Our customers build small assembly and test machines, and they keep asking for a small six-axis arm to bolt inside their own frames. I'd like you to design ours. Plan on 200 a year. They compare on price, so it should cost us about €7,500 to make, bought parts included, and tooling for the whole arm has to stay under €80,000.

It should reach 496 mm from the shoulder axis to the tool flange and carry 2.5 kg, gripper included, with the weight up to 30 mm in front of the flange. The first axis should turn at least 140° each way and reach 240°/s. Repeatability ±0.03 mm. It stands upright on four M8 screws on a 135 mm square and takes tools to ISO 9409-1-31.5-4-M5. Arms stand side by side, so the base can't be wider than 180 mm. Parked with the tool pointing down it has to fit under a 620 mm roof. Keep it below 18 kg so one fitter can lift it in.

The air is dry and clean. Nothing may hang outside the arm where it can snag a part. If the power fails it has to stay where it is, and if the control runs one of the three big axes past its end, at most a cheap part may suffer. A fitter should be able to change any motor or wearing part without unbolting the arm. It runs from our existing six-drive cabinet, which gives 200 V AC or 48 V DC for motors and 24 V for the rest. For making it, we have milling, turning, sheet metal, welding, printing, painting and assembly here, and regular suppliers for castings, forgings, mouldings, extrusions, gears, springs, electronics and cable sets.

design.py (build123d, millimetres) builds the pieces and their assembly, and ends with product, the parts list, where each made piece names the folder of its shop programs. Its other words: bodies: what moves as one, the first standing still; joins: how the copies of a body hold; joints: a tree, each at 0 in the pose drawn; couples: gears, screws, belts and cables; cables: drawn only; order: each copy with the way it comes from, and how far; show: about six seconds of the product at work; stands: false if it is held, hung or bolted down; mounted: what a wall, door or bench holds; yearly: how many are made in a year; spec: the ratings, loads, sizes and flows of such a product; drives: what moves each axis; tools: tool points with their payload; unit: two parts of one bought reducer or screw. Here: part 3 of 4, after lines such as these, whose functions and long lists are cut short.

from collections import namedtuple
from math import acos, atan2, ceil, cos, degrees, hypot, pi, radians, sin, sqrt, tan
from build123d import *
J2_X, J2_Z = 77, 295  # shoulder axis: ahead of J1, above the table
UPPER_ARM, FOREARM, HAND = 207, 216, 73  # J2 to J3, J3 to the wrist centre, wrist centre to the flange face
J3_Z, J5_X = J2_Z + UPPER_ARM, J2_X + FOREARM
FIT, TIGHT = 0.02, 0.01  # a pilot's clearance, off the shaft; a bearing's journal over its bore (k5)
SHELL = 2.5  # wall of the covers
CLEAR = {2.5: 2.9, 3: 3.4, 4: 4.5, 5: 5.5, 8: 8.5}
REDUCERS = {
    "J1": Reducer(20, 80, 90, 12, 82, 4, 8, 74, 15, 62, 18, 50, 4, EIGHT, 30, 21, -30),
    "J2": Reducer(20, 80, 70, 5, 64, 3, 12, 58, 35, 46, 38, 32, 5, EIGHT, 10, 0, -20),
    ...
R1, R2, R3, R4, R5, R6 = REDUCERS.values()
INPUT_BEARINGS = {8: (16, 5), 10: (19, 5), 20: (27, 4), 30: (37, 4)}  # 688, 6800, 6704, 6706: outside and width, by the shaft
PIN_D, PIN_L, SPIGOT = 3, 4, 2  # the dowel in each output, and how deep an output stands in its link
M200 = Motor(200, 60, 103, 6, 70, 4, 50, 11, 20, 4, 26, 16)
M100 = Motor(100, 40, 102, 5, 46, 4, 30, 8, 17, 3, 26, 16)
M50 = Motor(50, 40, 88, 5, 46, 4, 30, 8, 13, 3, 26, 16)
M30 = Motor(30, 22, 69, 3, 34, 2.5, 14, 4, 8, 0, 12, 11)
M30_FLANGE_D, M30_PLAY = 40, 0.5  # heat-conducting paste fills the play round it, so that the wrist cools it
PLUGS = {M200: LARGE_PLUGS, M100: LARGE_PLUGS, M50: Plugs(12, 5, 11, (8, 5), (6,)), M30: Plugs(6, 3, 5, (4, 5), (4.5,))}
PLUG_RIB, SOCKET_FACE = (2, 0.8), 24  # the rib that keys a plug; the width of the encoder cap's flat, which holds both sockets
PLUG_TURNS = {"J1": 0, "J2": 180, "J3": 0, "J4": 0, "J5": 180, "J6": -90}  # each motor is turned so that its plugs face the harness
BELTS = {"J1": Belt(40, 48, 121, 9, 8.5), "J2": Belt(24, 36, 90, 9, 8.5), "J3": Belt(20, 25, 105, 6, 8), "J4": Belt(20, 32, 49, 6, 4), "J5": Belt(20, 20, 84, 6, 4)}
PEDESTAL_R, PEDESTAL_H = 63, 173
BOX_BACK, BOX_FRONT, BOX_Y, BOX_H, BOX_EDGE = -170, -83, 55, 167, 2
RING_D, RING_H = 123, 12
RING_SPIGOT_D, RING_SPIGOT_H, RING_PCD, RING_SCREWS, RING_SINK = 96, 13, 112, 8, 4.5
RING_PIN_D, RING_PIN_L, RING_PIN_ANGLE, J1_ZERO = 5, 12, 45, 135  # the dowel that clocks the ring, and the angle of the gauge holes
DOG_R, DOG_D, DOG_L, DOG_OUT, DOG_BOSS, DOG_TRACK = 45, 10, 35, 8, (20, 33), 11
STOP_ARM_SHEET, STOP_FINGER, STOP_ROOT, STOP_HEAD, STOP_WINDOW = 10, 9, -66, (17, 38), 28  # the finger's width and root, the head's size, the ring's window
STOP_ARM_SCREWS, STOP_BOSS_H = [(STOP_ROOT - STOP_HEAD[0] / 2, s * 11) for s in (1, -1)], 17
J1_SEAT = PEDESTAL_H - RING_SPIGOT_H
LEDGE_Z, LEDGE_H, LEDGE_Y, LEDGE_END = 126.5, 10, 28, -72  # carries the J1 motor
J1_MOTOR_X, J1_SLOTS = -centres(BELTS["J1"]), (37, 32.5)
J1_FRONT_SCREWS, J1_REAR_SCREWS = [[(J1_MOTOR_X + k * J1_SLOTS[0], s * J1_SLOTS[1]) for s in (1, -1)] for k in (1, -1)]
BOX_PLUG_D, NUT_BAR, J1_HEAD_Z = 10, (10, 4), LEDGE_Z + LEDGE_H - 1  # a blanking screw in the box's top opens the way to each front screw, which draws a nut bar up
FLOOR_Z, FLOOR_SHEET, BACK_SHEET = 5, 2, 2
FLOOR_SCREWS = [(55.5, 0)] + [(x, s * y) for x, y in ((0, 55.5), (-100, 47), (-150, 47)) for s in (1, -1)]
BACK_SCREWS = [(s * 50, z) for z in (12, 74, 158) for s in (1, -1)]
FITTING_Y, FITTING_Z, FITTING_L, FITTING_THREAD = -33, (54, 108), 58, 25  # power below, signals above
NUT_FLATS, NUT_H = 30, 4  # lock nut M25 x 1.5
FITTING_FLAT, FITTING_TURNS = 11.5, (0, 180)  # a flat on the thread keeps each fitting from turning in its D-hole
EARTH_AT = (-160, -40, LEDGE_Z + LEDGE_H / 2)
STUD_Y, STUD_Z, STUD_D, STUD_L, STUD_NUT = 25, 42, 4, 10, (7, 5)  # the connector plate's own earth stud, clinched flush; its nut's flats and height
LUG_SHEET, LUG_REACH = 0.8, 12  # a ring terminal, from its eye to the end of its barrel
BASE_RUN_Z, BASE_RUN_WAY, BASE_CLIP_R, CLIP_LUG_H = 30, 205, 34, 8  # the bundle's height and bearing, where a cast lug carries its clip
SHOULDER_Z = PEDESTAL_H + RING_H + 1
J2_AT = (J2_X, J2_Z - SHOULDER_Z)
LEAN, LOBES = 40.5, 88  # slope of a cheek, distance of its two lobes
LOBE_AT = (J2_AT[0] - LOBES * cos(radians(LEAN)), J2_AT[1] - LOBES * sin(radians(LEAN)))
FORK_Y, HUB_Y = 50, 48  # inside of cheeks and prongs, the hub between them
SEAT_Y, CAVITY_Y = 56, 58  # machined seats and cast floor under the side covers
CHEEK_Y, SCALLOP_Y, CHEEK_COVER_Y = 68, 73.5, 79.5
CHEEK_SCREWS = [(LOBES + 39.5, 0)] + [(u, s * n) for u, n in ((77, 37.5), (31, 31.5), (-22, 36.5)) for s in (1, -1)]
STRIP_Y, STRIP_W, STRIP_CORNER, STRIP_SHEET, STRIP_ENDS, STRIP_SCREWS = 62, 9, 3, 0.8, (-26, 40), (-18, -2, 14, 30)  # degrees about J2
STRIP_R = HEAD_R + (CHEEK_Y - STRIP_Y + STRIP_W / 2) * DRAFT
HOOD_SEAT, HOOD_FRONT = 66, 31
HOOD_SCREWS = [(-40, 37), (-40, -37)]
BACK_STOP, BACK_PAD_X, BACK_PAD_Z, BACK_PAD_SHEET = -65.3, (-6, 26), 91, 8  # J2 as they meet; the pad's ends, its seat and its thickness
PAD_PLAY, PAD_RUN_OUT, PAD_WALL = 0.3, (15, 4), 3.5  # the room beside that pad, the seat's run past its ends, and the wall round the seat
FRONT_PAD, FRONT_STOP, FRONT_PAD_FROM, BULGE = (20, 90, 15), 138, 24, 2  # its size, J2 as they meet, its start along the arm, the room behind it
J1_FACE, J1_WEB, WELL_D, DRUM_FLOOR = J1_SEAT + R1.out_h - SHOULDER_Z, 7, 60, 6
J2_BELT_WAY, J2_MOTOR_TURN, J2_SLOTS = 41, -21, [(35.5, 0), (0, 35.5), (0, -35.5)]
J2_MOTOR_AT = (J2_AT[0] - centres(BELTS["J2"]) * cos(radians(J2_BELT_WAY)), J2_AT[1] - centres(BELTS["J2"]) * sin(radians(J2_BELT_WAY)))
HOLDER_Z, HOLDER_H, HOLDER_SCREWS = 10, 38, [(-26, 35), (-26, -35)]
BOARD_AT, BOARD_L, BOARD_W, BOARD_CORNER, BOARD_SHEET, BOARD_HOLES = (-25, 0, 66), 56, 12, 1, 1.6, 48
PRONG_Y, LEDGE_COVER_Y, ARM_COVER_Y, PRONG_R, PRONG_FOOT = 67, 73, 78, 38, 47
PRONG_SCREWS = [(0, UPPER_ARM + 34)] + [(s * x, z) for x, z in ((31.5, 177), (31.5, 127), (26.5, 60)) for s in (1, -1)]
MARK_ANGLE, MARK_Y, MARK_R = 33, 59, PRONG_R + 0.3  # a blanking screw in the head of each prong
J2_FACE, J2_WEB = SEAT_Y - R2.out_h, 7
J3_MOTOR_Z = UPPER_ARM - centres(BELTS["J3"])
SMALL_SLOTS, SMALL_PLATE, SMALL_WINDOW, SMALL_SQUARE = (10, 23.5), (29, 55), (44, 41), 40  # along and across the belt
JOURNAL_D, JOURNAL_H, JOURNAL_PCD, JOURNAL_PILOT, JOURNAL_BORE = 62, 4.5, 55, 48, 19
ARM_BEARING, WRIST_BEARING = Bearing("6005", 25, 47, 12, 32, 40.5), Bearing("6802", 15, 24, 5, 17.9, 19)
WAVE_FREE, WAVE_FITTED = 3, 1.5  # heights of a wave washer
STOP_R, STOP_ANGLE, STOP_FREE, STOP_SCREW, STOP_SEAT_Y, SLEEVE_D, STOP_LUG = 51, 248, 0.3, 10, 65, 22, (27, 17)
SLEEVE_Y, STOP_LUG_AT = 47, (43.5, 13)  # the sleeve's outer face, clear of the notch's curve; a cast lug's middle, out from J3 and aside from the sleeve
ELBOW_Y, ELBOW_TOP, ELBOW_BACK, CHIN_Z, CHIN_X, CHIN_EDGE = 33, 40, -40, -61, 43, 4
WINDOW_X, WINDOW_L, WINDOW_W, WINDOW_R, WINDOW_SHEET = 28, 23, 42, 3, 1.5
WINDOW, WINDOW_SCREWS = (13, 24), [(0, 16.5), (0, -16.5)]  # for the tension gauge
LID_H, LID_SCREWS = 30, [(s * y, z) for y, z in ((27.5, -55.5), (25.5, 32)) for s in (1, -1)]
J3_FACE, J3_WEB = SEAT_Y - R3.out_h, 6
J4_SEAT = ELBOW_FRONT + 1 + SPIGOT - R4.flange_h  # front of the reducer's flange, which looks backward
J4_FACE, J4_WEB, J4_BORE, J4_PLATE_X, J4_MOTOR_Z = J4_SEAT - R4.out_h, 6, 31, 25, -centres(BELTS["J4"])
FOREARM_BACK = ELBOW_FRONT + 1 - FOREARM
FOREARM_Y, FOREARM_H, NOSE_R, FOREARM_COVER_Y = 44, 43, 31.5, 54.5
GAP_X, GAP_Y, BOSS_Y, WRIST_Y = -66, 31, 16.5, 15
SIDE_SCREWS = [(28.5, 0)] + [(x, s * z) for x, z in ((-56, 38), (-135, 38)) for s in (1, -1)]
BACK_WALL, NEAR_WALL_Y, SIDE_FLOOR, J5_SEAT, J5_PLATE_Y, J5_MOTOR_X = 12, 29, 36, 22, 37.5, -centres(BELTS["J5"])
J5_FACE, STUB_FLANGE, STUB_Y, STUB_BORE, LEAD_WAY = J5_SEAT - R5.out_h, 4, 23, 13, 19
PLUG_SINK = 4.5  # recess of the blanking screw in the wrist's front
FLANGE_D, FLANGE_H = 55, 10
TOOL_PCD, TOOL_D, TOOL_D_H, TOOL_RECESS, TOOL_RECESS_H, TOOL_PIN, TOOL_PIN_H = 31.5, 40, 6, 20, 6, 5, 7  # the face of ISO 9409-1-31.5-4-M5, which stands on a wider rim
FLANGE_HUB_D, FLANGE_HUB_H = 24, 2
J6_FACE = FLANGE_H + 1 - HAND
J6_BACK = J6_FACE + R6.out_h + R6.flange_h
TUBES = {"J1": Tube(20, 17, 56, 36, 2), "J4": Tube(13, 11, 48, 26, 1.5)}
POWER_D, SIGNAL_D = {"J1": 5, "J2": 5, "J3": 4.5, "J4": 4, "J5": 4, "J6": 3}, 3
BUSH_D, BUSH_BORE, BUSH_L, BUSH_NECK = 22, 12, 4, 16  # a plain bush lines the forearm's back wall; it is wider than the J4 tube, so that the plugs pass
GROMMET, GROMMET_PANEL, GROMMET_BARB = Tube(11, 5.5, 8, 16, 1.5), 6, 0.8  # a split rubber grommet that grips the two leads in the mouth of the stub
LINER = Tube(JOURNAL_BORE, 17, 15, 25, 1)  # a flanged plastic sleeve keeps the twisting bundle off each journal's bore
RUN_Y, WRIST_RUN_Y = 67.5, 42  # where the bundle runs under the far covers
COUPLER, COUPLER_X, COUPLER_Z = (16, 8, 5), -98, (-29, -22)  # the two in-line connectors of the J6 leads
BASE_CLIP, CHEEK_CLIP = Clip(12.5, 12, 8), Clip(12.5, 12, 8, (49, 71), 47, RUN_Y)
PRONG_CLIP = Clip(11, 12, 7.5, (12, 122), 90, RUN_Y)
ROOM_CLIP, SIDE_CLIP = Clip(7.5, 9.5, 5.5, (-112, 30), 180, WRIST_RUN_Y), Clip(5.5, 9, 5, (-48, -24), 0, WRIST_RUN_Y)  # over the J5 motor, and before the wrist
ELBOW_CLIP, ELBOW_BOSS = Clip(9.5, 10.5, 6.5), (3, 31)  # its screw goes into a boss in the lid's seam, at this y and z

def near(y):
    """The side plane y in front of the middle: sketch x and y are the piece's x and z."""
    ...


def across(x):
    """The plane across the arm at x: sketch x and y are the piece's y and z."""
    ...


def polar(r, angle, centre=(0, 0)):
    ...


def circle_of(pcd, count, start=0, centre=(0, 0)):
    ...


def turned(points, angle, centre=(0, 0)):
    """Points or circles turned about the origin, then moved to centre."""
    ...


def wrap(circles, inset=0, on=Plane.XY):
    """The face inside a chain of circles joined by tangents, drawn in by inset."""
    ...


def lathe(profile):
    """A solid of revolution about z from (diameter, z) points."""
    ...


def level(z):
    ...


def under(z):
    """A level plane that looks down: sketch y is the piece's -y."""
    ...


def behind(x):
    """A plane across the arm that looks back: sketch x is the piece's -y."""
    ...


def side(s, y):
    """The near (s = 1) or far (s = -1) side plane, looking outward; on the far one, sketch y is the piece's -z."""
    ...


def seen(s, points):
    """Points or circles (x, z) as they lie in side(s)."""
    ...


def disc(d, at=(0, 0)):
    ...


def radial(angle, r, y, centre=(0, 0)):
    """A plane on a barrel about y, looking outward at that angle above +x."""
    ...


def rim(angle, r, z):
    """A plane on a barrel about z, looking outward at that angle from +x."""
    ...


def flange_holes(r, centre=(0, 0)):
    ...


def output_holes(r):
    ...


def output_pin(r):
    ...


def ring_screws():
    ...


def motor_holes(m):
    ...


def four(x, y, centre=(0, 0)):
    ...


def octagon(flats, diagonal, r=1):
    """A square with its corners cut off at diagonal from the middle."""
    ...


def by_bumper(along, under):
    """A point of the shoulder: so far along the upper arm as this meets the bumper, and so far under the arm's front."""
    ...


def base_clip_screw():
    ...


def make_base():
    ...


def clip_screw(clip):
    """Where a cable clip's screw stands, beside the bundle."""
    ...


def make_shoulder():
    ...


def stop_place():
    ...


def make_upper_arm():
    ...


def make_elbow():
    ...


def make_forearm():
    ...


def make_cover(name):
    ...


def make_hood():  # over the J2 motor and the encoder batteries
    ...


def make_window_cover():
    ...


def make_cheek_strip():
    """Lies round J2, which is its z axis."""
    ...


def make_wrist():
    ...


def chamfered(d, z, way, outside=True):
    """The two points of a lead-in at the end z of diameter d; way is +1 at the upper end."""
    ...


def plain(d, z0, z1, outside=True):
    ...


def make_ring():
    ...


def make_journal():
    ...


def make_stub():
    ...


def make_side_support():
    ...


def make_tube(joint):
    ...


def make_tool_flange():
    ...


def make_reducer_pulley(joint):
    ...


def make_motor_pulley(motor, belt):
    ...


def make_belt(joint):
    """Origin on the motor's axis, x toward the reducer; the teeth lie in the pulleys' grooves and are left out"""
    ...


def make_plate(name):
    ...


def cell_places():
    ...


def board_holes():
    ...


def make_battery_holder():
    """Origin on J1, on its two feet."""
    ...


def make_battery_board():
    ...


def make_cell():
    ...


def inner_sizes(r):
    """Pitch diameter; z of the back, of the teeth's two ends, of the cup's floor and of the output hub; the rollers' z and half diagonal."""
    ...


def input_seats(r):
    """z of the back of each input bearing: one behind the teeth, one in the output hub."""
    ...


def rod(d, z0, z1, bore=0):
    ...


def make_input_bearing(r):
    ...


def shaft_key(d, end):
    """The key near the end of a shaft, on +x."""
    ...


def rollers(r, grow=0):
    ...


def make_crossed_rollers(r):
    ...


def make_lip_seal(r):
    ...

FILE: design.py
def make_circular_spline(r):
    pitch, back, start, end, _, hub, *_ = inner_sizes(r)
    with BuildPart() as part:
        add(lathe([(r.shaft_d + 0.04, back), *plain(r.flange_d - FIT, back, 0), (r.pilot_d - FIT, 0), *chamfered(r.pilot_d - FIT, r.pilot_h, 1)[:1], (r.pilot_d - 0.6, r.pilot_h), (r.shaft_d + 0.04, r.pilot_h)]))
        add(lathe([(0, start), (pitch + 0.1, start), (pitch + 0.1, end), (pitch + 2, end), (pitch + 2, hub + 0.3), (0, hub + 0.3)]), mode=Mode.SUBTRACT)
        add(lathe([(0, hub - 0.3), (r.out_d + 0.06, hub - 0.3), (r.out_d + 0.06, r.out_h), (0, r.out_h)]), mode=Mode.SUBTRACT)
        add([rollers(r), lathe([(0, r.pilot_h - 1.5), (min(r.out_d + 5, r.pilot_d - 1.4), r.pilot_h - 1.5), (min(r.out_d + 5, r.pilot_d - 1.4), r.out_h), (0, r.out_h)])], mode=Mode.SUBTRACT)
        with Locations([(*at, 0) for at in flange_holes(r)]):
            Hole(CLEAR[r.screw] / 2, r.flange_h + 1)
        if r is R6:  # the motor is screwed straight to its back
            with Locations([(*at, back) for at in motor_holes(M30)]):
                Cylinder(M30.screw / 2, 8, mode=Mode.SUBTRACT)
            with Locations((0, 0, back)):
                Cylinder(M30.pilot_d / 2, 3, mode=Mode.SUBTRACT)
        else:
            (outside, width), seat = INPUT_BEARINGS[r.shaft_d], input_seats(r)[0]
            add(rod(outside + 6, min(seat, back), start))
            add([rod(outside, seat, seat + width), rod(r.shaft_d + 3.5, r.shaft_end if r.shaft_end < 0 else back, start)], mode=Mode.SUBTRACT)
    return part.part


def output_depth(r):
    return r.out_screw * 2 + (r is R6)


def make_flexspline(r):
    pitch, back, start, end, floor, hub, *_ = inner_sizes(r)
    bore = r.shaft_d + 3.5 if r is R4 else r.bore_d
    with BuildPart() as part:
        add(lathe([(bore, hub), (r.out_d - FIT, hub), *chamfered(r.out_d - FIT, r.out_h, 1), (bore, r.out_h)]))
        add(rod(pitch, start + 0.3, hub, bore))
        add(rod(pitch - 1.2, start, floor - 0.7), mode=Mode.SUBTRACT)
        add(rollers(r, 0.02), mode=Mode.SUBTRACT)
        with Locations([(*at, r.out_h) for at in output_holes(r)]):
            Hole(r.out_screw / 2, output_depth(r))
        with Locations([(*at, 0) for at in output_pin(r)]):
            add(lathe([(0, r.out_h), (PIN_D - FIT, r.out_h), (PIN_D - FIT, r.out_h + PIN_L - 0.4), (PIN_D - 0.8, r.out_h + PIN_L), (0, r.out_h + PIN_L)]))
        if r is R6:
            with Locations((0, 0, r.out_h)):
                Hole(FLANGE_HUB_D / 2, FLANGE_HUB_H - 1)
        else:
            (outside, width), seat = INPUT_BEARINGS[r.shaft_d], input_seats(r)[1]
            add([rod(outside, seat - 0.7 * (r is not R4), seat + width), rod(r.shaft_d + 3.5, hub, seat + width + 0.5)], mode=Mode.SUBTRACT)
    return part.part


def make_wave_generator(r):
    pitch, back, start, end, *_ = inner_sizes(r)
    with BuildPart() as part:
        add(rod(pitch - 1.3, start + 0.1, end, r.bore_d))
        if r is R6:
            add(rod(r.shaft_d, back + 1.6, end))
            add(flatted(M30.shaft_d + 2 * FIT, back, back + M30.shaft_l + 1, M30.shaft_l + 1), rotation=(0, 0, PLUG_TURNS["J6"]), mode=Mode.SUBTRACT)
        else:
            width, (first, second) = INPUT_BEARINGS[r.shaft_d][1], input_seats(r)
            add(rod(r.shaft_d, min(r.shaft_end, first), max(r.shaft_end, second + width), r.bore_d))
            add(rod(r.shaft_d + 2.5, first + width + 0.05, second - 0.05, r.bore_d))  # its shoulders lie between the two bearings
            add(shaft_key(r.shaft_d, r.shaft_end))
    return part.part


# ================================================================ bought: servomotors
def flatted(d, z0, z1, flat):
    """A shaft whose last stretch has a flat."""
    with BuildPart() as part:
        add(rod(d, z0, z1))
        with Locations((d / 2 - 0.5 + 5, 0, z1)):
            Box(10, 20, 2 * flat, mode=Mode.SUBTRACT)
    return part.part


def motor_section(m):
    return disc(m.frame) if m is M30 else octagon(m.frame, m.pcd / 2 - m.screw - 0.2)


def motor_lengths(m):
    """z of the stator's back and of the brake's back."""
    return m.cap_l + m.brake_l - m.length, m.cap_l - m.length


def plug_places(m):
    """The outer faces of a motor's plugs, power first: in the encoder's cap, or at J6 in the stator's terminal end, on the axis of J5."""
    plugs = PLUGS[m]
    x, z = (m.frame / 2 + plugs.length - plugs.sunk, J6_BACK) if m is M30 else (m.frame / 2, m.cap_l / 2 - m.length)
    return [(x, s * plugs.pitch / 2, z) for s in (1, -1)]


def make_plug(length, width, height=0):
    """Rectangular, or round if it has no height, and keyed by a rib; origin on its outer face."""
    rib_w, rib_h = PLUG_RIB
    with BuildPart() as part:
        with BuildSketch(across(0)):
            if height:
                Rectangle(width, height)
            else:
                Circle(width / 2)
            Rectangle(rib_w, (height or width) / 2 + rib_h, align=(Align.CENTER, Align.MIN))
        extrude(amount=-length)
    return part.part


def make_motor_plug(m, k):
    """The power plug (k = 0) or the encoder plug (k = 1)."""
    plugs = PLUGS[m]
    return make_plug(plugs.length, *(plugs.power, plugs.encoder)[k])


def sockets(m):
    for k, place in enumerate(plug_places(m)):
        with Locations(place):
            add(make_motor_plug(m, k), mode=Mode.SUBTRACT)


def make_stator(m):
    back, _ = motor_lengths(m)
    magnet = m.frame * 0.45
    with BuildPart() as part:
        extrude(wrap(disc(M30_FLANGE_D) if m is M30 else octagon(m.frame, m.pcd / 2 + m.screw - 0.2, 3)), m.flange_h, dir=(0, 0, -1))
        extrude(wrap(motor_section(m)), -back, dir=(0, 0, -1))
        extrude(wrap(disc(m.pilot_d - FIT)), 1.4 if m is M30 else 2.5)
        add(lathe([(0, back), (m.shaft_d + 0.04, back), (m.shaft_d + 0.04, back + 3), (magnet + 1, back + 3), (magnet + 1, -m.flange_h - 2), (m.shaft_d + 0.04, -m.flange_h - 2), (m.shaft_d + 0.04, 3), (0, 3)]), mode=Mode.SUBTRACT)
        with Locations(motor_holes(m)):
            Hole(CLEAR[m.screw] / 2, m.flange_h)
        if m is M30:
            sockets(m)
    return part.part


def make_rotor(m):
    back, end = motor_lengths(m)
    with BuildPart() as part:
        add(flatted(m.shaft_d, end - 3, m.shaft_l, m.shaft_l - 1.5) if m is M30 else [rod(m.shaft_d, end - 3, m.shaft_l), shaft_key(m.shaft_d, m.shaft_l)])
        add(lathe([(0, back + 3.05), (m.frame * 0.45, back + 3.05), (m.frame * 0.45, -m.flange_h - 2.05), (0, -m.flange_h - 2.05)]))
    return part.part


def make_brake(m):
    back, end = motor_lengths(m)
    with BuildPart() as part:
        extrude(wrap(motor_section(m), on=level(back)), back - end, dir=(0, 0, -1))
        with Locations((0, 0, back)):
            Hole(m.shaft_d / 2 + 0.3, back - end)
    return part.part


def make_encoder(m):
    _, end = motor_lengths(m)
    flat = m.frame / 2 - PLUGS[m].length + PLUGS[m].sunk
    with BuildPart() as part:
        with BuildSketch(level(end)):
            Circle(m.frame / 2 - 4 * (m is not M30))
            if m is not M30:
                Rectangle(flat, SOCKET_FACE, align=(Align.MIN, Align.CENTER))
                split(bisect_by=across(flat), keep=Keep.BOTTOM)
        extrude(amount=-m.cap_l)
        with Locations((0, 0, end)):
            Hole(m.shaft_d / 2 + 0.3, 3.5)
        if m is not M30:
            sockets(m)
    return part.part


# ================================================================ bought: standard parts
HEADS = {2.5: (4.5, 2), 3: (5.5, 2.5), 4: (7, 3), 5: (8.5, 4)}  # ISO 4762: head and key

BUTTONS = {2.5: (4.7, 1.35, 1.5), 3: (5.7, 1.65, 2), 8: (14, 4.4, 5), 10: (17.5, 5.5, 6)}  # ISO 7380: head, its height and key
SEMS_WASHERS = [(6, 0.5), (5.2, 0.7)]  # outside and height of the plain washer and of the spring washer that are captive on a cover screw


def make_screw(name):
    kind, size, *_ = name.split()
    d, length = (float(v) for v in size.lstrip("M").split("x"))
    shank = [(0, -length), (d * 0.77, -length), (d, 0.12 * d - length), (d, 0)]
    if kind == "ISO4762":
        head, key = HEADS[d]
        top, profile = d, [(head, 0), (head, 0.9 * d), (head - 0.18 * d, d), (0, d)]
    elif kind == "ISO4026":
        top, key, profile = 0, d / 2, [(0, 0)]
    else:
        head, top, key = BUTTONS.get(d, (5.6, 2, 1.5))
        profile = [(head, 0), (head, 0.15 * top), (0.9 * head, 0.4 * top), (0.68 * head, 0.78 * top), (0.45 * head, top), (0, top)]
    with BuildPart() as part:
        add(lathe(shank + profile))
        with BuildSketch(level(top)):
            RegularPolygon(key / 2, 6, major_radius=False)
        extrude(amount=-min(0.55 * d, 0.75 * top or d), mode=Mode.SUBTRACT)
    return part.part


def make_cover_screw():
    """Origin under its plain washer; the spring washer lies flat."""
    z = 0
    with BuildPart() as part:
        for outside, height in SEMS_WASHERS:
            add(rod(outside, z, z + height))
            z += height
        with Locations((0, 0, z)):
            add(make_screw("ISO4762 M3x8"))
    return part.part


def make_dowel(d, length):
    return lathe([(0, 0), (0.8 * d, 0), (d, 0.1 * d), (d, length - 0.1 * d), (0.8 * d, length), (0, length)])


def make_inner_ring(b):
    return lathe([(b.bore, 0), (b.ring, 0), (b.ring, b.width), (b.bore, b.width)])


def make_outer_ring(b):
    return lathe([(b.ring + 0.1, 0), (b.outside - 0.6, 0), (b.outside, 0.3), (b.outside, b.width - 0.3), (b.outside - 0.6, b.width), (b.ring + 0.1, b.width)])


def make_wave_washer(b):  # the room that its three waves take as fitted
    return lathe([(b.washer_bore, 0), (b.outside - 0.5, 0), (b.outside - 0.5, WAVE_FITTED), (b.washer_bore, WAVE_FITTED)])


def make_fitting(turn):
    """A panel socket with the cable's plug screwed on, drawn as one piece; z outward from the plate"""
    with BuildPart() as part:
        add(lathe([(0, -10), (FITTING_THREAD, -10), (FITTING_THREAD, 0), (33, 0), (33, 4), (29, 14), (26, 20), (26, 31), (30, 33), (30, 47), (27, 49), (27, 52), (22, FITTING_L), (13, FITTING_L), (13, FITTING_L - 9), (0, FITTING_L - 9)]))
        with Locations((0, 0, 40)):
            with PolarLocations(15.6, 18):
                Cylinder(1.2, 16, mode=Mode.SUBTRACT)
        with Locations(Rot(0, 0, turn) * Pos(FITTING_FLAT, 0, 0)):
            Box(5, FITTING_THREAD, 10, align=(Align.MIN, Align.CENTER, Align.MAX), mode=Mode.SUBTRACT)
    return part.part


def make_nut(thread, flats, height):
    with BuildPart() as part:
        with BuildSketch():
            RegularPolygon(flats / 2, 6, major_radius=False, rotation=30)
            Circle(thread / 2, mode=Mode.SUBTRACT)
        extrude(amount=height)
    return part.part


def make_cable_clip(clip):
    """Origin under its screw; the bundle runs along x."""
    with BuildPart() as part:
        with BuildSketch(across(0)):
            with Locations((-clip.reach, clip.lift)):
                Circle(clip.lift - 0.05)
            Polygon((-clip.reach, 0.3), (-5, 0), (4, 0), (4, 1.5), (3 - clip.reach, 1.5), (-clip.reach, clip.lift), align=None)
            with Locations((-clip.reach, clip.lift)):
                Circle(clip.bore / 2, mode=Mode.SUBTRACT)
        extrude(amount=4, both=True)
        Cylinder(CLEAR[3] / 2, 6, mode=Mode.SUBTRACT)
    return part.part


def slit(piece):
    """A ring that opens to take leads which already have their plugs."""
    with BuildPart() as part:
        add(piece)
        Box(20, 0.6, 40, align=(Align.MIN, Align.CENTER, Align.CENTER), mode=Mode.SUBTRACT)
    return part.part


def make_grommet():
    """Origin under its head."""
    t, barb = GROMMET, GROMMET.outside + 2 * GROMMET_BARB
    outside = [(t.outside - 1, -t.length), (barb, -GROMMET_PANEL - 0.5), (barb, -GROMMET_PANEL), (t.outside, -GROMMET_PANEL), (t.outside, 0), (t.flange_d, 0), (t.flange_d, t.flange_h)]
    return slit(lathe(outside + [(t.bore + 3, t.flange_h), (t.bore, -1), (t.bore, -t.length)]))


def make_liner():
    """Origin under its flange; it is moulded 0.06 over its seat."""
    t, seat = LINER, LINER.outside + 0.06
    return lathe([(t.bore + 0.6, -t.length), (seat - 0.6, -t.length), (seat, 0.8 - t.length), (seat, 0), (t.flange_d, 0), (t.flange_d, t.flange_h), (t.bore + 2, t.flange_h), (t.bore, 0), (t.bore, 0.5 - t.length)])


def make_cable_bush():
    """Its flange is shut in behind the J4 tube, and its neck lines the forearm's back wall."""
    end = BACK_WALL - SPIGOT - TUBES["J4"].flange_h + 0.5
    return lathe([(BUSH_BORE + 2, 0), (BUSH_D, 0), (BUSH_D, BUSH_L), (BUSH_NECK, BUSH_L), (BUSH_NECK, end), (BUSH_BORE + 2.5, end), (BUSH_BORE, end - 2.5), (BUSH_BORE, 1)])


def make_earth_lug():
    with BuildPart() as part:
        extrude(wrap([(0, 0, 4), (-8, 0, 2)]), LUG_SHEET, dir=(0, 0, 1))
        with Locations((3 - LUG_REACH, 0, 2)):
            Cylinder(1.9, 6, rotation=(0, 90, 0))
        Cylinder(2.15, 4, mode=Mode.SUBTRACT)
    return part.part


# ================================================================ places
SHOULDER, UPPER, ELBOW_AT, WRIST = Pos(0, 0, SHOULDER_Z), Pos(J2_X, 0, J2_Z), Pos(J2_X, 0, J3_Z), Pos(J5_X, 0, J3_Z)
JOINTS = list(REDUCERS)
LINKS = ["base", "shoulder", "upper arm", "elbow", "forearm", "wrist", "flange"]
MOTORS = dict(zip(JOINTS, (M200, M200, M100, M50, M50, M30)))
FLIP = Rot(180, 0, 0)


def at(plane, point=(0, 0), angle=0):
    return plane.location * Pos(*point) * Rot(0, 0, angle)


def on_each(frame, points, z=0, flip=Location()):
    return [frame * Pos(*p, z) * flip for p in points]


def far_clip(frame, clip):
    return frame * at(side(-1, clip.y - clip.lift), *seen(-1, [clip_screw(clip)]), 180 - clip.slope)


REDUCER_AT = {
    "J1": at(level(J1_SEAT)),
    "J2": SHOULDER * at(near(SEAT_Y), J2_AT) * FLIP,
    "J3": UPPER * at(near(SEAT_Y), (0, UPPER_ARM)) * FLIP,
    "J4": ELBOW_AT * at(across(J4_SEAT)) * FLIP,
    "J5": WRIST * at(near(J5_SEAT)) * FLIP,
    "J6": WRIST * at(under(J6_FACE + R6.out_h)),
}
PLATE_AT = {  # on the motor's face
    "J1": at(level(LEDGE_Z - M200.plate_h), (J1_MOTOR_X, 0)),
    "J2": SHOULDER * at(near(SEAT_Y), J2_MOTOR_AT, J2_MOTOR_TURN),
    "J3": UPPER * at(near(SEAT_Y), (0, J3_MOTOR_Z), 90),
    "J4": ELBOW_AT * at(across(J4_PLATE_X - M50.plate_h), (0, J4_MOTOR_Z), 90),
    "J5": WRIST * at(near(J5_PLATE_Y), (J5_MOTOR_X, 0)),
    "J6": WRIST * at(under(J6_BACK)),
}
MOTOR_AT = {j: PLATE_AT[j] * Rot(0, 0, a) for j, a in PLUG_TURNS.items()}
BELT_AT = {j: PLATE_AT[j] * Pos(0, 0, b.stand + b.width / 2 + 1) * Rot(0, 0, (J2_BELT_WAY - J2_MOTOR_TURN) * (j == "J2")) for j, b in BELTS.items()}
SMALL_AT = {j: MOTOR_AT[j] * Pos(0, 0, b.stand + b.width / 2 + 1) for j, b in BELTS.items()}
LARGE_AT = {j: REDUCER_AT[j] * Pos(0, 0, (REDUCER_AT[j].inverse() * BELT_AT[j]).position.Z) for j in BELTS}
JOURNAL_AT = [SHOULDER * at(side(-1, SEAT_Y), *seen(-1, [J2_AT])), UPPER * at(side(-1, SEAT_Y), (0, -UPPER_ARM), 45)]
JOURNAL_END_AT = [frame * Pos(0, 0, HUB_Y - SEAT_Y - ARM_BEARING.width) for frame in JOURNAL_AT]
CHEEK_COVER_AT = [SHOULDER * at(side(s, CHEEK_Y), *seen(s, [LOBE_AT]), s * LEAN) for s in (1, -1)]
ARM_COVER_AT = [UPPER * at(side(s, PRONG_Y), angle=90 - 90 * s) for s in (1, -1)]
FOREARM_COVER_AT = [WRIST * at(side(s, FOREARM_Y)) for s in (1, -1)]
LID_AT, HOOD_AT, HOLDER_AT = ELBOW_AT * at(behind(ELBOW_BACK)), SHOULDER * Pos(0, 0, HOOD_SEAT), SHOULDER * Pos(0, 0, HOLDER_Z)
FLANGE_AT, BACK_AT, WINDOW_AT = WRIST * Pos(0, 0, -HAND), at(behind(BOX_BACK)), ELBOW_AT * at(under(CHIN_Z + WINDOW_SHEET), (WINDOW_X, 0))
STUB_AT, STUB_END_AT, SUPPORT_AT = [WRIST * at(side(-1, y)) for y in (J5_FACE, STUB_Y + WRIST_BEARING.width, J5_SEAT)]
CLIP_AT = {
    "base": Pos(*base_clip_screw(), BASE_RUN_Z + BASE_CLIP.lift) * Rot(0, 0, BASE_RUN_WAY - 180) * FLIP,
    "elbow": ELBOW_AT * at(behind(ELBOW_BACK), (-ELBOW_BOSS[0], ELBOW_BOSS[1])),
    **{link: far_clip(frame, clip) for link, frame, clip in (("shoulder", SHOULDER, CHEEK_CLIP), ("upper arm", UPPER, PRONG_CLIP), ("forearm", WRIST, ROOM_CLIP))},
}
SIDE_CLIP_AT = far_clip(WRIST, SIDE_CLIP)
FITTING_AT = on_each(BACK_AT, [(-FITTING_Y, z) for z in FITTING_Z], BACK_SHEET)
COUPLER_AT = [WRIST * Pos(COUPLER_X + COUPLER[0] / 2, WRIST_RUN_Y, z) * turn for z, turn in zip(COUPLER_Z, (FLIP, Location()))]
BACK_PAD_AT = [SHOULDER * at(near(y), (0, BACK_PAD_Z)) for y in (FORK_Y + PAD_PLAY, -FORK_Y - PAD_PLAY - BACK_PAD_SHEET)]
FRONT_PAD_AT = SHOULDER * at(near(0), by_bumper(FRONT_PAD_FROM + FRONT_PAD[0] / 2, FRONT_PAD[2]), 90 - FRONT_STOP) * Rot(-90, 0, 0)
LUG_AT = at(behind(EARTH_AT[0]), (-EARTH_AT[1], EARTH_AT[2]))
STUD_AT = at(across(BOX_BACK), (STUD_Y, STUD_Z))


# ================================================================ screws: what each set holds, its size, its body and its places
def flange_screws(j):
    r = REDUCERS[j]
    return on_each(REDUCER_AT[j], flange_holes(r)) if j in ("J4", "J6") else on_each(REDUCER_AT[j], flange_holes(r), -r.flange_h, FLIP)


def output_screws(j, web):
    return on_each(REDUCER_AT[j], output_holes(REDUCERS[j]), REDUCERS[j].out_h + web)


def set_screw(frame, shaft_d):
    return [frame * at(rim(90, shaft_d / 2 + 3, 0))]


# The blackened cap screws are class 12.9 and the stainless button screws A2-70; they and the set screws go in with medium threadlocker, and are torqued.
# No threadlocker comes near a plastic piece: the cover screws run free and dry, and are locked by a captive spring washer. They take 0.2 N m, or 330 N,
# which their plain washer spreads to 18 MPa on the ABS; the window's go in dry.
COVER_SCREW = "SEMS M3x8"
CAP, BUTTON, GRUB = "ISO4762 M", "ISO7380 M", "ISO4026 M"
FASTENINGS = {
    "J1 ring": (CAP + "4x16", "base", on_each(Location(), ring_screws(), PEDESTAL_H + RING_H - RING_SINK)),
    "J1 stop": (BUTTON + "8x25", "base", on_each(Location(), STOP_ARM_SCREWS, PEDESTAL_H + STOP_ARM_SHEET)),
    "J1 flange": (CAP + "4x20", "base", flange_screws("J1")),
    "J1 output": (CAP + "4x12", "shoulder", output_screws("J1", J1_WEB)),
    "J1 plate front": (CAP + "4x20", "base", on_each(Location(), J1_FRONT_SCREWS, J1_HEAD_Z)),
    "J1 plate rear": (CAP + "4x12", "base", on_each(Location(), J1_REAR_SCREWS, LEDGE_Z - M200.plate_h, FLIP)),
    "J2 flange": (CAP + "3x10", "shoulder", flange_screws("J2")),
    "J2 output": (CAP + "5x12", "upper arm", output_screws("J2", J2_WEB)),
    "J2 plate": (CAP + "3x10", "shoulder", on_each(PLATE_AT["J2"], J2_SLOTS, M200.plate_h)),
    "J2 journal": (CAP + "3x10", "shoulder", on_each(JOURNAL_AT[0], circle_of(JOURNAL_PCD, 4), JOURNAL_H)),
    "J3 flange": (CAP + "3x10", "upper arm", flange_screws("J3")),
    "J3 output": (CAP + "4x10", "elbow", output_screws("J3", J3_WEB)),
    "J3 plate": (CAP + "3x8", "upper arm", on_each(PLATE_AT["J3"], four(*SMALL_SLOTS), M100.plate_h)),
    "J3 journal": (CAP + "3x10", "upper arm", on_each(JOURNAL_AT[1], circle_of(JOURNAL_PCD, 4), JOURNAL_H)),
    "J3 stop": (BUTTON + f"{STOP_SCREW}x30", "upper arm", [UPPER * at(side(-1, STOP_SEAT_Y), *seen(-1, [stop_place()]))]),
    "J4 flange": (CAP + "3x12", "forearm", flange_screws("J4")),
    "J4 output": (CAP + "3x10", "elbow", output_screws("J4", J4_WEB)),
    "J4 plate": (CAP + "3x8", "elbow", on_each(PLATE_AT["J4"], four(*SMALL_SLOTS), 0, FLIP)),
    "J5 flange": (CAP + "2.5x16", "forearm", flange_screws("J5")),
    "J5 output": (CAP + "3x35", "wrist", output_screws("J5", 2 * J5_FACE + STUB_FLANGE)),
    "J5 plate": (CAP + "3x8", "forearm", on_each(PLATE_AT["J5"], four(*SMALL_SLOTS), M50.plate_h)),
    "side support": (CAP + "2.5x16", "forearm", on_each(SUPPORT_AT, flange_holes(R5), R5.flange_h)),
    "J6 flange": (CAP + "2.5x16", "wrist", flange_screws("J6")),
    "J6 output": (CAP + "3x8", "flange", output_screws("J6", FLANGE_H - 1 - TOOL_RECESS_H - 1)),
    **{f"{j} motor": (CAP + f"{m.screw}x{m.flange_h + (m.plate_h or 3)}", link, on_each(MOTOR_AT[j], motor_holes(m), -m.flange_h, FLIP)) for (j, m), link in zip(MOTORS.items(), LINKS)},
    **{f"{j} small pulley": (GRUB + "3x3", f"{j} motor", set_screw(SMALL_AT[j], MOTORS[j].shaft_d)) for j in BELTS},
    **{f"{j} large pulley": (GRUB + "3x3", f"{j} input", set_screw(LARGE_AT[j], REDUCERS[j].shaft_d)) for j in BELTS},
    "bottom plate": (BUTTON + "3x8", "base", on_each(Location(), FLOOR_SCREWS, FLOOR_Z - FLOOR_SHEET, FLIP)),
    "connector plate": (BUTTON + "3x8", "base", on_each(BACK_AT, BACK_SCREWS, BACK_SHEET)),
    "earth": (CAP + "4x8", "base", [LUG_AT * Pos(0, 0, LUG_SHEET)]),
    "box blanks": (GRUB + "10x10", "base", on_each(Location(), J1_FRONT_SCREWS, BOX_H - 0.3)),
    **{f"{link} clip": (BUTTON + "3x5", link, [frame * Pos(0, 0, 1.5)]) for link, frame in CLIP_AT.items()},
    "wrist clip": (BUTTON + "3x5", "forearm", [SIDE_CLIP_AT * Pos(0, 0, 1.5)]),
    "holder": (COVER_SCREW, "shoulder", on_each(HOLDER_AT, HOLDER_SCREWS, 3)),
    "board": ("TAPPING 2.9x9.5", "shoulder", on_each(SHOULDER, board_holes(), BOARD_AT[2] + BOARD_SHEET)),
    "hood": (COVER_SCREW, "shoulder", on_each(HOOD_AT, HOOD_SCREWS, SHELL)),
    "strips": (BUTTON + "2.5x5", "shoulder", [SHOULDER * at(radial(a, STRIP_R + STRIP_SHEET, -s * STRIP_Y, J2_AT)) for s in (1, -1) for a in STRIP_SCREWS]),
    "prong blanks": (BUTTON + "2.5x4", "upper arm", [UPPER * at(radial(MARK_ANGLE, MARK_R, -s * MARK_Y, (0, UPPER_ARM))) for s in (1, -1)]),
    "wrist blank": (CAP + "4x8", "wrist", [WRIST * at(radial(0, NOSE_R - PLUG_SINK, 0))]),
    **{f"cheek cover {k + 1}": (COVER_SCREW, "shoulder", on_each(frame, CHEEK_SCREWS, SHELL)) for k, frame in enumerate(CHEEK_COVER_AT)},
    **{f"arm cover {k + 1}": (COVER_SCREW, "upper arm", on_each(frame, PRONG_SCREWS, SHELL)) for k, frame in enumerate(ARM_COVER_AT)},
    **{f"forearm cover {k + 1}": (COVER_SCREW, "forearm", on_each(frame, SIDE_SCREWS, SHELL)) for k, frame in enumerate(FOREARM_COVER_AT)},
    "window": (BUTTON + "2.5x4", "elbow", on_each(WINDOW_AT, WINDOW_SCREWS, WINDOW_SHEET)),
    "lid": (COVER_SCREW, "elbow", on_each(LID_AT, LID_SCREWS, SHELL)),
}
SCREW_KINDS = {"ISO4762": "Cap", "ISO7380": "Button", "ISO4026": "Set", "TAPPING": "Tapping", "SEMS": "Cover"}
SCREW_NAMES = {size: f"{SCREW_KINDS[size.split()[0]]} screw {size.split()[1]}" for size, _, _ in FASTENINGS.values()}


def screw_places(size):
    return [(job, frame) for job, (kind, _, frames) in FASTENINGS.items() if kind == size for frame in frames]


def screws(size):
    screw = make_cover_screw() if size == COVER_SCREW else make_screw(size)
    return [frame * screw for _, frame in screw_places(size)]


def named(job):
    """The copies of one set of screws."""
    size = FASTENINGS[job][0]
    return [f"{SCREW_NAMES[size]}-{k + 1}" for k, (other, _) in enumerate(screw_places(size)) if other == job]


def copies(piece, frames):
    return [frame * piece for frame in frames]


def input_bearings(j):
    return copies(make_input_bearing(REDUCERS[j]), [REDUCER_AT[j] * Pos(0, 0, z) for z in input_seats(REDUCERS[j])])


def motors_of(m):
    return [MOTOR_AT[j] for j in JOINTS if MOTORS[j] is m]


def plugs_of(m, k):
    return copies(make_motor_plug(m, k), [frame * Pos(*plug_places(m)[k]) for frame in motors_of(m)])


if __name__ == "__main__":
    assembly = Compound(children=[
        make_base(),  # Base-1
        Pos(0, 0, FLOOR_Z - FLOOR_SHEET) * make_plate("Bottom plate"),  # Bottom plate-1
        BACK_AT * make_plate("Connector plate"),  # Connector plate-1
        FITTING_AT[0] * make_fitting(FITTING_TURNS[0]),  # Power fitting-1
        FITTING_AT[1] * make_fitting(FITTING_TURNS[1]),  # Signal fitting-1
        *copies(make_nut(FITTING_THREAD, NUT_FLATS, NUT_H), on_each(BACK_AT, [(-FITTING_Y, z) for z in FITTING_Z], 0, FLIP)),  # Lock nut
        *copies(make_earth_lug(), [LUG_AT, STUD_AT]),  # Earth lug
        STUD_AT * Pos(0, 0, -BACK_SHEET) * rod(STUD_D, 0, STUD_L),  # Earth stud-1
        STUD_AT * Pos(0, 0, LUG_SHEET) * make_nut(STUD_D, *STUD_NUT),  # Earth nut-1
        *copies(make_cable_clip(BASE_CLIP), [CLIP_AT["base"], CLIP_AT["shoulder"]]),  # Main cable clip
        CLIP_AT["upper arm"] * make_cable_clip(PRONG_CLIP),  # Arm cable clip-1
        CLIP_AT["elbow"] * make_cable_clip(ELBOW_CLIP),  # Elbow cable clip-1
        CLIP_AT["forearm"] * make_cable_clip(ROOM_CLIP),  # Forearm cable clip-1
        SIDE_CLIP_AT * make_cable_clip(SIDE_CLIP),  # Wrist cable clip-1
        Pos(*polar(RING_PCD / 2, RING_PIN_ANGLE), PEDESTAL_H - RING_PIN_L / 2) * make_dowel(RING_PIN_D, RING_PIN_L),  # Ring dowel-1
        Pos(0, 0, PEDESTAL_H) * make_ring(),  # J1 ring-1
        Pos(0, 0, PEDESTAL_H) * make_plate("J1 stop arm"),  # J1 stop arm-1
        SHOULDER * Pos(DOG_R, 0, -DOG_OUT) * make_dowel(DOG_D, DOG_L),  # J1 stop pin-1
        *copies(make_plate("J2 back pad"), BACK_PAD_AT),  # J2 back pad
        FRONT_PAD_AT * make_plate("J2 front pad"),  # J2 front pad-1
        UPPER * at(near(-SLEEVE_Y), stop_place()) * make_plate("J3 stop sleeve"),  # J3 stop sleeve-1
        SHOULDER * Pos(0, 0, J1_FACE) * make_tube("J1"),  # J1 cable tube-1
        SHOULDER * make_shoulder(),  # Shoulder-1
        *copies(make_cover("Cheek cover"), CHEEK_COVER_AT),  # Cheek cover
        *copies(make_cheek_strip(), [SHOULDER * at(near(s * STRIP_Y), J2_AT) for s in (1, -1)]),  # Cheek strip
        HOOD_AT * make_hood(),  # Hood-1
        HOLDER_AT * make_battery_holder(),  # Battery holder-1
        *copies(make_cell(), on_each(HOLDER_AT, cell_places(), 2)),  # Lithium cell
        SHOULDER * Pos(*BOARD_AT) * make_battery_board(),  # Battery board-1
        UPPER * make_upper_arm(),  # Upper arm-1
        *copies(make_cover("Arm cover"), ARM_COVER_AT),  # Arm cover
        *copies(make_journal(), JOURNAL_AT),  # Journal
        *copies(make_inner_ring(ARM_BEARING), JOURNAL_END_AT),  # Arm bearing inner
        *copies(make_outer_ring(ARM_BEARING), JOURNAL_END_AT),  # Arm bearing outer
        *copies(make_wave_washer(ARM_BEARING), [frame * Pos(0, 0, -WAVE_FITTED) for frame in JOURNAL_END_AT]),  # Arm wave washer
        *copies(make_liner(), [frame * FLIP for frame in JOURNAL_END_AT]),  # Journal liner
        ELBOW_AT * make_elbow(),  # Elbow-1
        LID_AT * make_cover("Elbow lid"),  # Elbow lid-1
        WINDOW_AT * make_window_cover(),  # Window cover-1
        WRIST * at(across(FOREARM_BACK + SPIGOT)) * make_tube("J4"),  # J4 cable tube-1
        WRIST * at(across(FOREARM_BACK + SPIGOT + TUBES["J4"].flange_h)) * make_cable_bush(),  # Cable bush-1
        WRIST * make_forearm(),  # Forearm-1
        *copies(make_cover("Forearm cover"), FOREARM_COVER_AT),  # Forearm cover
        SUPPORT_AT * make_side_support(),  # Side support-1
        STUB_AT * make_stub(),  # Wrist stub-1
        STUB_END_AT * make_grommet(),  # Wrist grommet-1
        COUPLER_AT[0] * make_plug(*COUPLER),  # J6 power connector-1
        COUPLER_AT[1] * make_plug(*COUPLER),  # J6 encoder connector-1
        WRIST * at(side(-1, STUB_Y)) * make_inner_ring(WRIST_BEARING),  # Wrist bearing inner-1
        WRIST * at(side(-1, STUB_Y)) * make_outer_ring(WRIST_BEARING),  # Wrist bearing outer-1
        STUB_END_AT * make_wave_washer(WRIST_BEARING),  # Wrist wave washer-1
        WRIST * make_wrist(),  # Wrist-1
        FLANGE_AT * make_tool_flange(),  # Tool flange-1
        PLATE_AT["J1"] * make_plate("J1 motor plate"),  # J1 motor plate-1
        PLATE_AT["J1"] * Pos(J1_SLOTS[0], 0, -NUT_BAR[1]) * make_plate("J1 nut bar"),  # J1 nut bar-1
        PLATE_AT["J2"] * make_plate("J2 motor plate"),  # J2 motor plate-1
        *copies(make_plate("Small motor plate"), [PLATE_AT[j] for j in JOINTS[2:5]]),  # Small motor plate
        SMALL_AT["J1"] * make_motor_pulley(M200, BELTS["J1"]),  # Pulley 40-1
        SMALL_AT["J2"] * make_motor_pulley(M200, BELTS["J2"]),  # Pulley 24-1
        *copies(make_motor_pulley(M50, BELTS["J5"]), [SMALL_AT["J3"], SMALL_AT["J4"], SMALL_AT["J5"]]),  # Pulley 20
        LARGE_AT["J1"] * make_reducer_pulley("J1"),  # J1 pulley-1
        LARGE_AT["J2"] * make_reducer_pulley("J2"),  # J2 pulley-1
        LARGE_AT["J3"] * make_reducer_pulley("J3"),  # J3 pulley-1
        LARGE_AT["J4"] * make_reducer_pulley("J4"),  # J4 pulley-1
        LARGE_AT["J5"] * make_reducer_pulley("J5"),  # J5 pulley-1
        BELT_AT["J1"] * make_belt("J1"),  # J1 belt-1
        BELT_AT["J2"] * make_belt("J2"),  # J2 belt-1
        BELT_AT["J3"] * make_belt("J3"),  # J3 belt-1
        BELT_AT["J4"] * make_belt("J4"),  # J4 belt-1
        BELT_AT["J5"] * make_belt("J5"),  # J5 belt-1
        REDUCER_AT["J1"] * make_circular_spline(R1),  # J1 circular spline-1
        REDUCER_AT["J1"] * make_flexspline(R1),  # J1 flexspline-1
        REDUCER_AT["J1"] * make_wave_generator(R1),  # J1 wave generator-1
        REDUCER_AT["J1"] * make_crossed_rollers(R1),  # J1 crossed rollers-1
        REDUCER_AT["J1"] * make_lip_seal(R1),  # J1 lip seal-1
        *input_bearings("J1"),  # J1 input bearing
        REDUCER_AT["J2"] * make_circular_spline(R2),  # J2 circular spline-1
        REDUCER_AT["J2"] * make_flexspline(R2),  # J2 flexspline-1
        REDUCER_AT["J2"] * make_wave_generator(R2),  # J2 wave generator-1
        REDUCER_AT["J2"] * make_crossed_rollers(R2),  # J2 crossed rollers-1
        REDUCER_AT["J2"] * make_lip_seal(R2),  # J2 lip seal-1
        *input_bearings("J2"),  # J2 input bearing
        REDUCER_AT["J3"] * make_circular_spline(R3),  # J3 circular spline-1
        REDUCER_AT["J3"] * make_flexspline(R3),  # J3 flexspline-1
        REDUCER_AT["J3"] * make_wave_generator(R3),  # J3 wave generator-1
        REDUCER_AT["J3"] * make_crossed_rollers(R3),  # J3 crossed rollers-1
        REDUCER_AT["J3"] * make_lip_seal(R3),  # J3 lip seal-1
        *input_bearings("J3"),  # J3 input bearing
        REDUCER_AT["J4"] * make_circular_spline(R4),  # J4 circular spline-1
        REDUCER_AT["J4"] * make_flexspline(R4),  # J4 flexspline-1
        REDUCER_AT["J4"] * make_wave_generator(R4),  # J4 wave generator-1
        REDUCER_AT["J4"] * make_crossed_rollers(R4),  # J4 crossed rollers-1
        REDUCER_AT["J4"] * make_lip_seal(R4),  # J4 lip seal-1
        *input_bearings("J4"),  # J4 input bearing
        REDUCER_AT["J5"] * make_circular_spline(R5),  # J5 circular spline-1
        REDUCER_AT["J5"] * make_flexspline(R5),  # J5 flexspline-1
        REDUCER_AT["J5"] * make_wave_generator(R5),  # J5 wave generator-1
        REDUCER_AT["J5"] * make_crossed_rollers(R5),  # J5 crossed rollers-1
        REDUCER_AT["J5"] * make_lip_seal(R5),  # J5 lip seal-1
        *input_bearings("J5"),  # J5 input bearing
        REDUCER_AT["J6"] * make_circular_spline(R6),  # J6 circular spline-1
        REDUCER_AT["J6"] * make_flexspline(R6),  # J6 flexspline-1
        REDUCER_AT["J6"] * make_wave_generator(R6),  # J6 wave generator-1
        REDUCER_AT["J6"] * make_crossed_rollers(R6),  # J6 crossed rollers-1
        REDUCER_AT["J6"] * make_lip_seal(R6),  # J6 lip seal-1
        *copies(make_stator(M200), motors_of(M200)),  # 200 W stator
        *copies(make_rotor(M200), motors_of(M200)),  # 200 W rotor
        *copies(make_brake(M200), motors_of(M200)),  # 200 W brake
        *copies(make_encoder(M200), motors_of(M200)),  # 200 W encoder
        *plugs_of(M200, 0),  # 200 W plug
        *plugs_of(M200, 1),  # 200 W encoder plug
        *copies(make_stator(M100), motors_of(M100)),  # 100 W stator
        *copies(make_rotor(M100), motors_of(M100)),  # 100 W rotor
        *copies(make_brake(M100), motors_of(M100)),  # 100 W brake
        *copies(make_encoder(M100), motors_of(M100)),  # 100 W encoder
        *plugs_of(M100, 0),  # 100 W plug
        *plugs_of(M100, 1),  # 100 W encoder plug
        *copies(make_stator(M50), motors_of(M50)),  # 50 W stator
        *copies(make_rotor(M50), motors_of(M50)),  # 50 W rotor
        *copies(make_brake(M50), motors_of(M50)),  # 50 W brake
        *copies(make_encoder(M50), motors_of(M50)),  # 50 W encoder
        *plugs_of(M50, 0),  # 50 W plug
        *plugs_of(M50, 1),  # 50 W encoder plug
        *copies(make_stator(M30), motors_of(M30)),  # 30 W stator
        *copies(make_rotor(M30), motors_of(M30)),  # 30 W rotor
        *copies(make_brake(M30), motors_of(M30)),  # 30 W brake
        *copies(make_encoder(M30), motors_of(M30)),  # 30 W encoder
        *plugs_of(M30, 0),  # 30 W plug
        *plugs_of(M30, 1),  # 30 W encoder plug
        *screws("ISO4026 M3x3"),  # Set screw M3x3
        *screws("ISO4026 M10x10"),  # Set screw M10x10
        *screws(COVER_SCREW),  # Cover screw M3x8
        *screws("ISO4762 M2.5x16"),  # Cap screw M2.5x16
        *screws("ISO4762 M2.5x6"),  # Cap screw M2.5x6
        *screws("ISO4762 M3x10"),  # Cap screw M3x10
        *screws("ISO4762 M3x12"),  # Cap screw M3x12
        *screws("ISO4762 M3x35"),  # Cap screw M3x35
        *screws("ISO4762 M3x8"),  # Cap screw M3x8
        *screws("ISO4762 M4x10"),  # Cap screw M4x10
        *screws("ISO4762 M4x12"),  # Cap screw M4x12
        *screws("ISO4762 M4x16"),  # Cap screw M4x16
        *screws("ISO4762 M4x20"),  # Cap screw M4x20
        *screws("ISO4762 M4x8"),  # Cap screw M4x8
        *screws("ISO4762 M5x12"),  # Cap screw M5x12
        *screws("ISO7380 M10x30"),  # Button screw M10x30
        *screws("ISO7380 M2.5x4"),  # Button screw M2.5x4
        *screws("ISO7380 M2.5x5"),  # Button screw M2.5x5
        *screws("ISO7380 M3x5"),  # Button screw M3x5
        *screws("ISO7380 M3x8"),  # Button screw M3x8
        *screws("ISO7380 M8x25"),  # Button screw M8x25
        *screws("TAPPING 2.9x9.5"),  # Tapping screw 2.9x9.5
    ])

# ================================================================ harness
# Where the power and the encoder lead of each joint lie across the packed bundle, for each stretch; a stretch is named after the next motor.
LANES = {
    "J2": {"J2": ((3.5, 1.8), (1, 4.9)), "J3": ((-4.1, 1.1), (-2.3, 4.4)), "J4": ((-3.3, -3), (-0.5, 2.1)), "J5": ((0.4, -1.5), (4.5, -2)), "J6": ((-0.4, -5), (2.6, -4.3))},
    "J3": {"J3": ((-3.1, 1.6), (-0.3, 4.2)), "J4": ((-2.6, -2.6), (2.4, 2.9)), "J5": ((0.8, -0.2), (4.2, 0.5)), "J6": ((0.5, -4.2), (3.1, -2.8))},
    "J4": {"J4": ((-2.6, -1.5), (1.6, 3.1)), "J5": ((-1.8, 2.4), (3.4, 0.8)), "J6": ((0.3, -3.5), (0.8, -0.6))},
    "J5": {"J5": ((-1.5, 1.3), (2, 1.4)), "J6": ((-1.1, -2.2), (1.8, -1.6))},
}
BATTERY_LANE, LANE_TURN, BEND, PIN_CIRCLE = (-5.7, -1.5), 95, 3.2, 5.2  # BEND: a bend's radius, in diameters of the thickest lead
FOREARM_TURN, FOREARM_LOOP = J5_X + J5_MOTOR_X - M50.frame / 2 - 15, J5_X + GAP_X - 13  # x of the bundle behind the J5 motor, and of its loop over it
ELBOW_RUN = Vector(J2_X + ELBOW_BACK - ELBOW_CLIP.lift, ELBOW_BOSS[0], J3_Z + ELBOW_BOSS[1] - ELBOW_CLIP.reach)  # the middle of the elbow's clip


def along_clip(clip, along, beside=0):
    """A step on the far side, along a clip's bundle and toward its screw."""
    x, z = turned([(along, beside)], clip.slope)[0]
    return Vector(x, 0, z)


def by_clip(link, clip, along):
    return (link * Pos(clip.at[0], clip.y, clip.at[1])).position + along_clip(clip, along)


TRUNK = [  # the bundle's corners and stretches, from before the clamp in the base to the J5 motor
    ("base", (*polar(BASE_CLIP_R + 24, BASE_RUN_WAY), BASE_RUN_Z), "J2"),
    ("base", (0, 0, BASE_RUN_Z), "J2"),
    ("shoulder", (0, 0, SHOULDER_Z + 12), "J2"),
    ("shoulder", (-4, 33, SHOULDER_Z + 12.5), "J2"),
    ("shoulder", by_clip(SHOULDER, CHEEK_CLIP, -62), "J2"),
    ("shoulder", by_clip(SHOULDER, CHEEK_CLIP, 5), "J2"),
    ("shoulder", (J2_X, RUN_Y, J2_Z), "J3"),
    ("upper arm", (J2_X, 20, J2_Z), "J3"),
    ("upper arm", (J2_X + 14, 20, J2_Z + 45), "J3"),
    ("upper arm", by_clip(UPPER, PRONG_CLIP, -45) + (2, 0, 0), "J3"),
    ("upper arm", by_clip(UPPER, PRONG_CLIP, 5), "J3"),
    ("upper arm", (J2_X, RUN_Y, J3_Z), "J4"),
    ("elbow", (J2_X, ELBOW_BOSS[0] + 19, J3_Z), "J4"),
    ("elbow", ELBOW_RUN + (0, 19, 0), "J4"),
    ("elbow", ELBOW_RUN - (0, 23, 0), "J4"),
    ("elbow", (J2_X - 20, -18, J3_Z + 9), "J5"),
    ("elbow", (J2_X + 8, 0, J3_Z), "J5"),
    ("forearm", (FOREARM_TURN + 4, 0, J3_Z), "J5"),
    *[("forearm", (x, y, J3_Z + ROOM_CLIP.at[1]), "J5") for x, y in ((FOREARM_TURN + 4, 10), (FOREARM_LOOP, 10), (FOREARM_LOOP, ROOM_CLIP.y), (FOREARM_TURN, ROOM_CLIP.y))],
    ("forearm", (FOREARM_TURN, ROOM_CLIP.y, J3_Z), "J5"),
]


def lanes(points, first):
    """For each corner of a bundle, where a step across it ends up that began as first: a lead keeps its place round every bend."""
    points = [Vector(p) for p in points]
    ways = [(q - p).normalized() for p, q in zip(points, points[1:])]
    offset, steps = Vector(first), []
    for into, out in zip(ways[:1] + ways, ways + ways[-1:]):
        mitre = (into + out).normalized()
        steps.append(offset - into * (offset.dot(mitre) / into.dot(mitre)))
        offset = steps[-1] - out * steps[-1].dot(out)
    return steps


def in_bundle(place):
    """The bundle's corners, for a lead that lies at that place across it."""
    section = Plane((0, 0, 0), (0, 0, -1), (*polar(-1, BASE_RUN_WAY), 0))
    points = [Vector(p) for _, p, _ in TRUNK]
    return [p + step for p, step in zip(points, lanes(points, section.from_local_coords(turned([place], LANE_TURN)[0])))]


def lane(j, k):
    """The corners of one lead as far as it runs in the bundle: body, point and bend radius."""
    return [(body, in_bundle(LANES[stretch][j][k])[n], BEND * POWER_D[stretch]) for n, (body, _, stretch) in enumerate(TRUNK) if j in LANES[stretch]]


def cable(d, finish, corners):
    """A cable through corners, each rounded to its own radius or to BEND diameters."""
    points = [Vector(p) for _, p, *_ in corners]
    ways = [(q - p).normalized() for p, q in zip(points, points[1:])]
    through = [[corners[0][0], points[0], ways[0]]]
    for (body, _, *given), point, into, out in zip(corners[1:], points[1:], ways, ways[1:]):
        bend, r = radians(into.get_angle(out)), max([BEND * d, *given])
        inward, steps = (out - into * into.dot(out)).normalized() if bend > 0.02 else into, ceil(bend / 0.8 - 0.025)
        for angle in [bend * n / max(steps, 1) for n in range(steps + 1)]:
            through.append([body, point + into * r * (sin(angle) - tan(bend / 2)) + inward * r * (1 - cos(angle)), into * cos(angle) + inward * sin(angle)])
    through.append([corners[-1][0], points[-1], ways[-1]])
    return {"d": d, "finish": finish, "through": [[body, [round(v, 2) for v in p], [round(v, 4) for v in way]] for body, p, way in through]}


def from_fitting(k, pin):
    """From a contact of fitting k past the J1 motor. The encoder leads that go on into the bundle drop to just above the power leads."""
    dy, dz = polar((PIN_CIRCLE, SIGNAL_D + 0.2)[k] * (pin < 6), 60 * pin)
    y, z = FITTING_Y + dy, FITTING_Z[k] + dz
    corners = [(BOX_BACK - BACK_SHEET + 10, y, z), (-158, y, z), (-142, y - 6, z), (-94, y - 6, FITTING_Z[0] + 14 + 1.5 * dz if k and pin else z)]
    return [("base", p) for p in corners]


def on(body, *points):
    return [(body, p) for p in points]


def lead(j, k, corners):
    return cable((POWER_D[j], SIGNAL_D)[k], ("orange plastic", "green plastic")[k], corners)


def motor_lead(j, k):
    """The power and brake lead (k = 0) or the encoder lead (k = 1) of a joint. It leaves the bundle behind the clamp on its motor's own link."""
    m, link = MOTORS[j], LINKS[JOINTS.index(j)]
    run = lane(j, k) if j != "J1" else []
    start = from_fitting(k, JOINTS.index(j))
    if j == "J6":
        socket = (COUPLER_AT[k] * Pos(-COUPLER[0], 0, 0)).position
        return lead(j, k, start + run[:-1] + on("forearm", (run[-1][1].X, run[-1][1].Y, socket.Z), socket))
    x, y, z = plug_places(m)[k]
    spot = lambda *p: (MOTOR_AT[j] * Pos(*p)).position
    hood, over = x - (PLUGS[m].length - PLUGS[m].sunk) / 2, RUN_Y - 2 + 4 * k  # its cores are crimped in the middle of the plug's hood
    sideways = lambda out: on(link, spot(x + out, y, z), spot(hood, y, z))
    endways = on(link, spot(hood, y, -SEAT_Y - over), spot(hood, y, z - (PLUGS[m].power, PLUGS[m].encoder)[k][-1] / 2))
    r = BEND * (POWER_D[j], SIGNAL_D)[k]
    if j == "J1":
        tail = on(link, (-56 + 12 * k, -6, FITTING_Z[k] + 8 - 16 * k)) + sideways(29 + 12 * k)
    elif j in ("J2", "J3"):  # it turns back behind the clip
        (clip, angle), last = {"J2": (CHEEK_CLIP, 172), "J3": (PRONG_CLIP, 200)}[j], run.pop()[1]
        first, second = [last + along_clip(clip, *polar(1.15 * r / cos(radians(angle / 4)), share * angle - 90, (0, 1.15 * r))) for share in (0.25, 0.75)]
        tail = on(link, first, (second.X, over, second.Z)) + endways
    elif j == "J4":
        tail = on(link, run.pop()[1] + (0, 3 * k - 2, 0)) + sideways(5)
    else:
        last = run.pop()[1]
        tail = on(link, (last.X, last.Y + 2 * k, spot(x, y, z).Z), spot(x, y, z))
    return lead(j, k, start + run + tail)
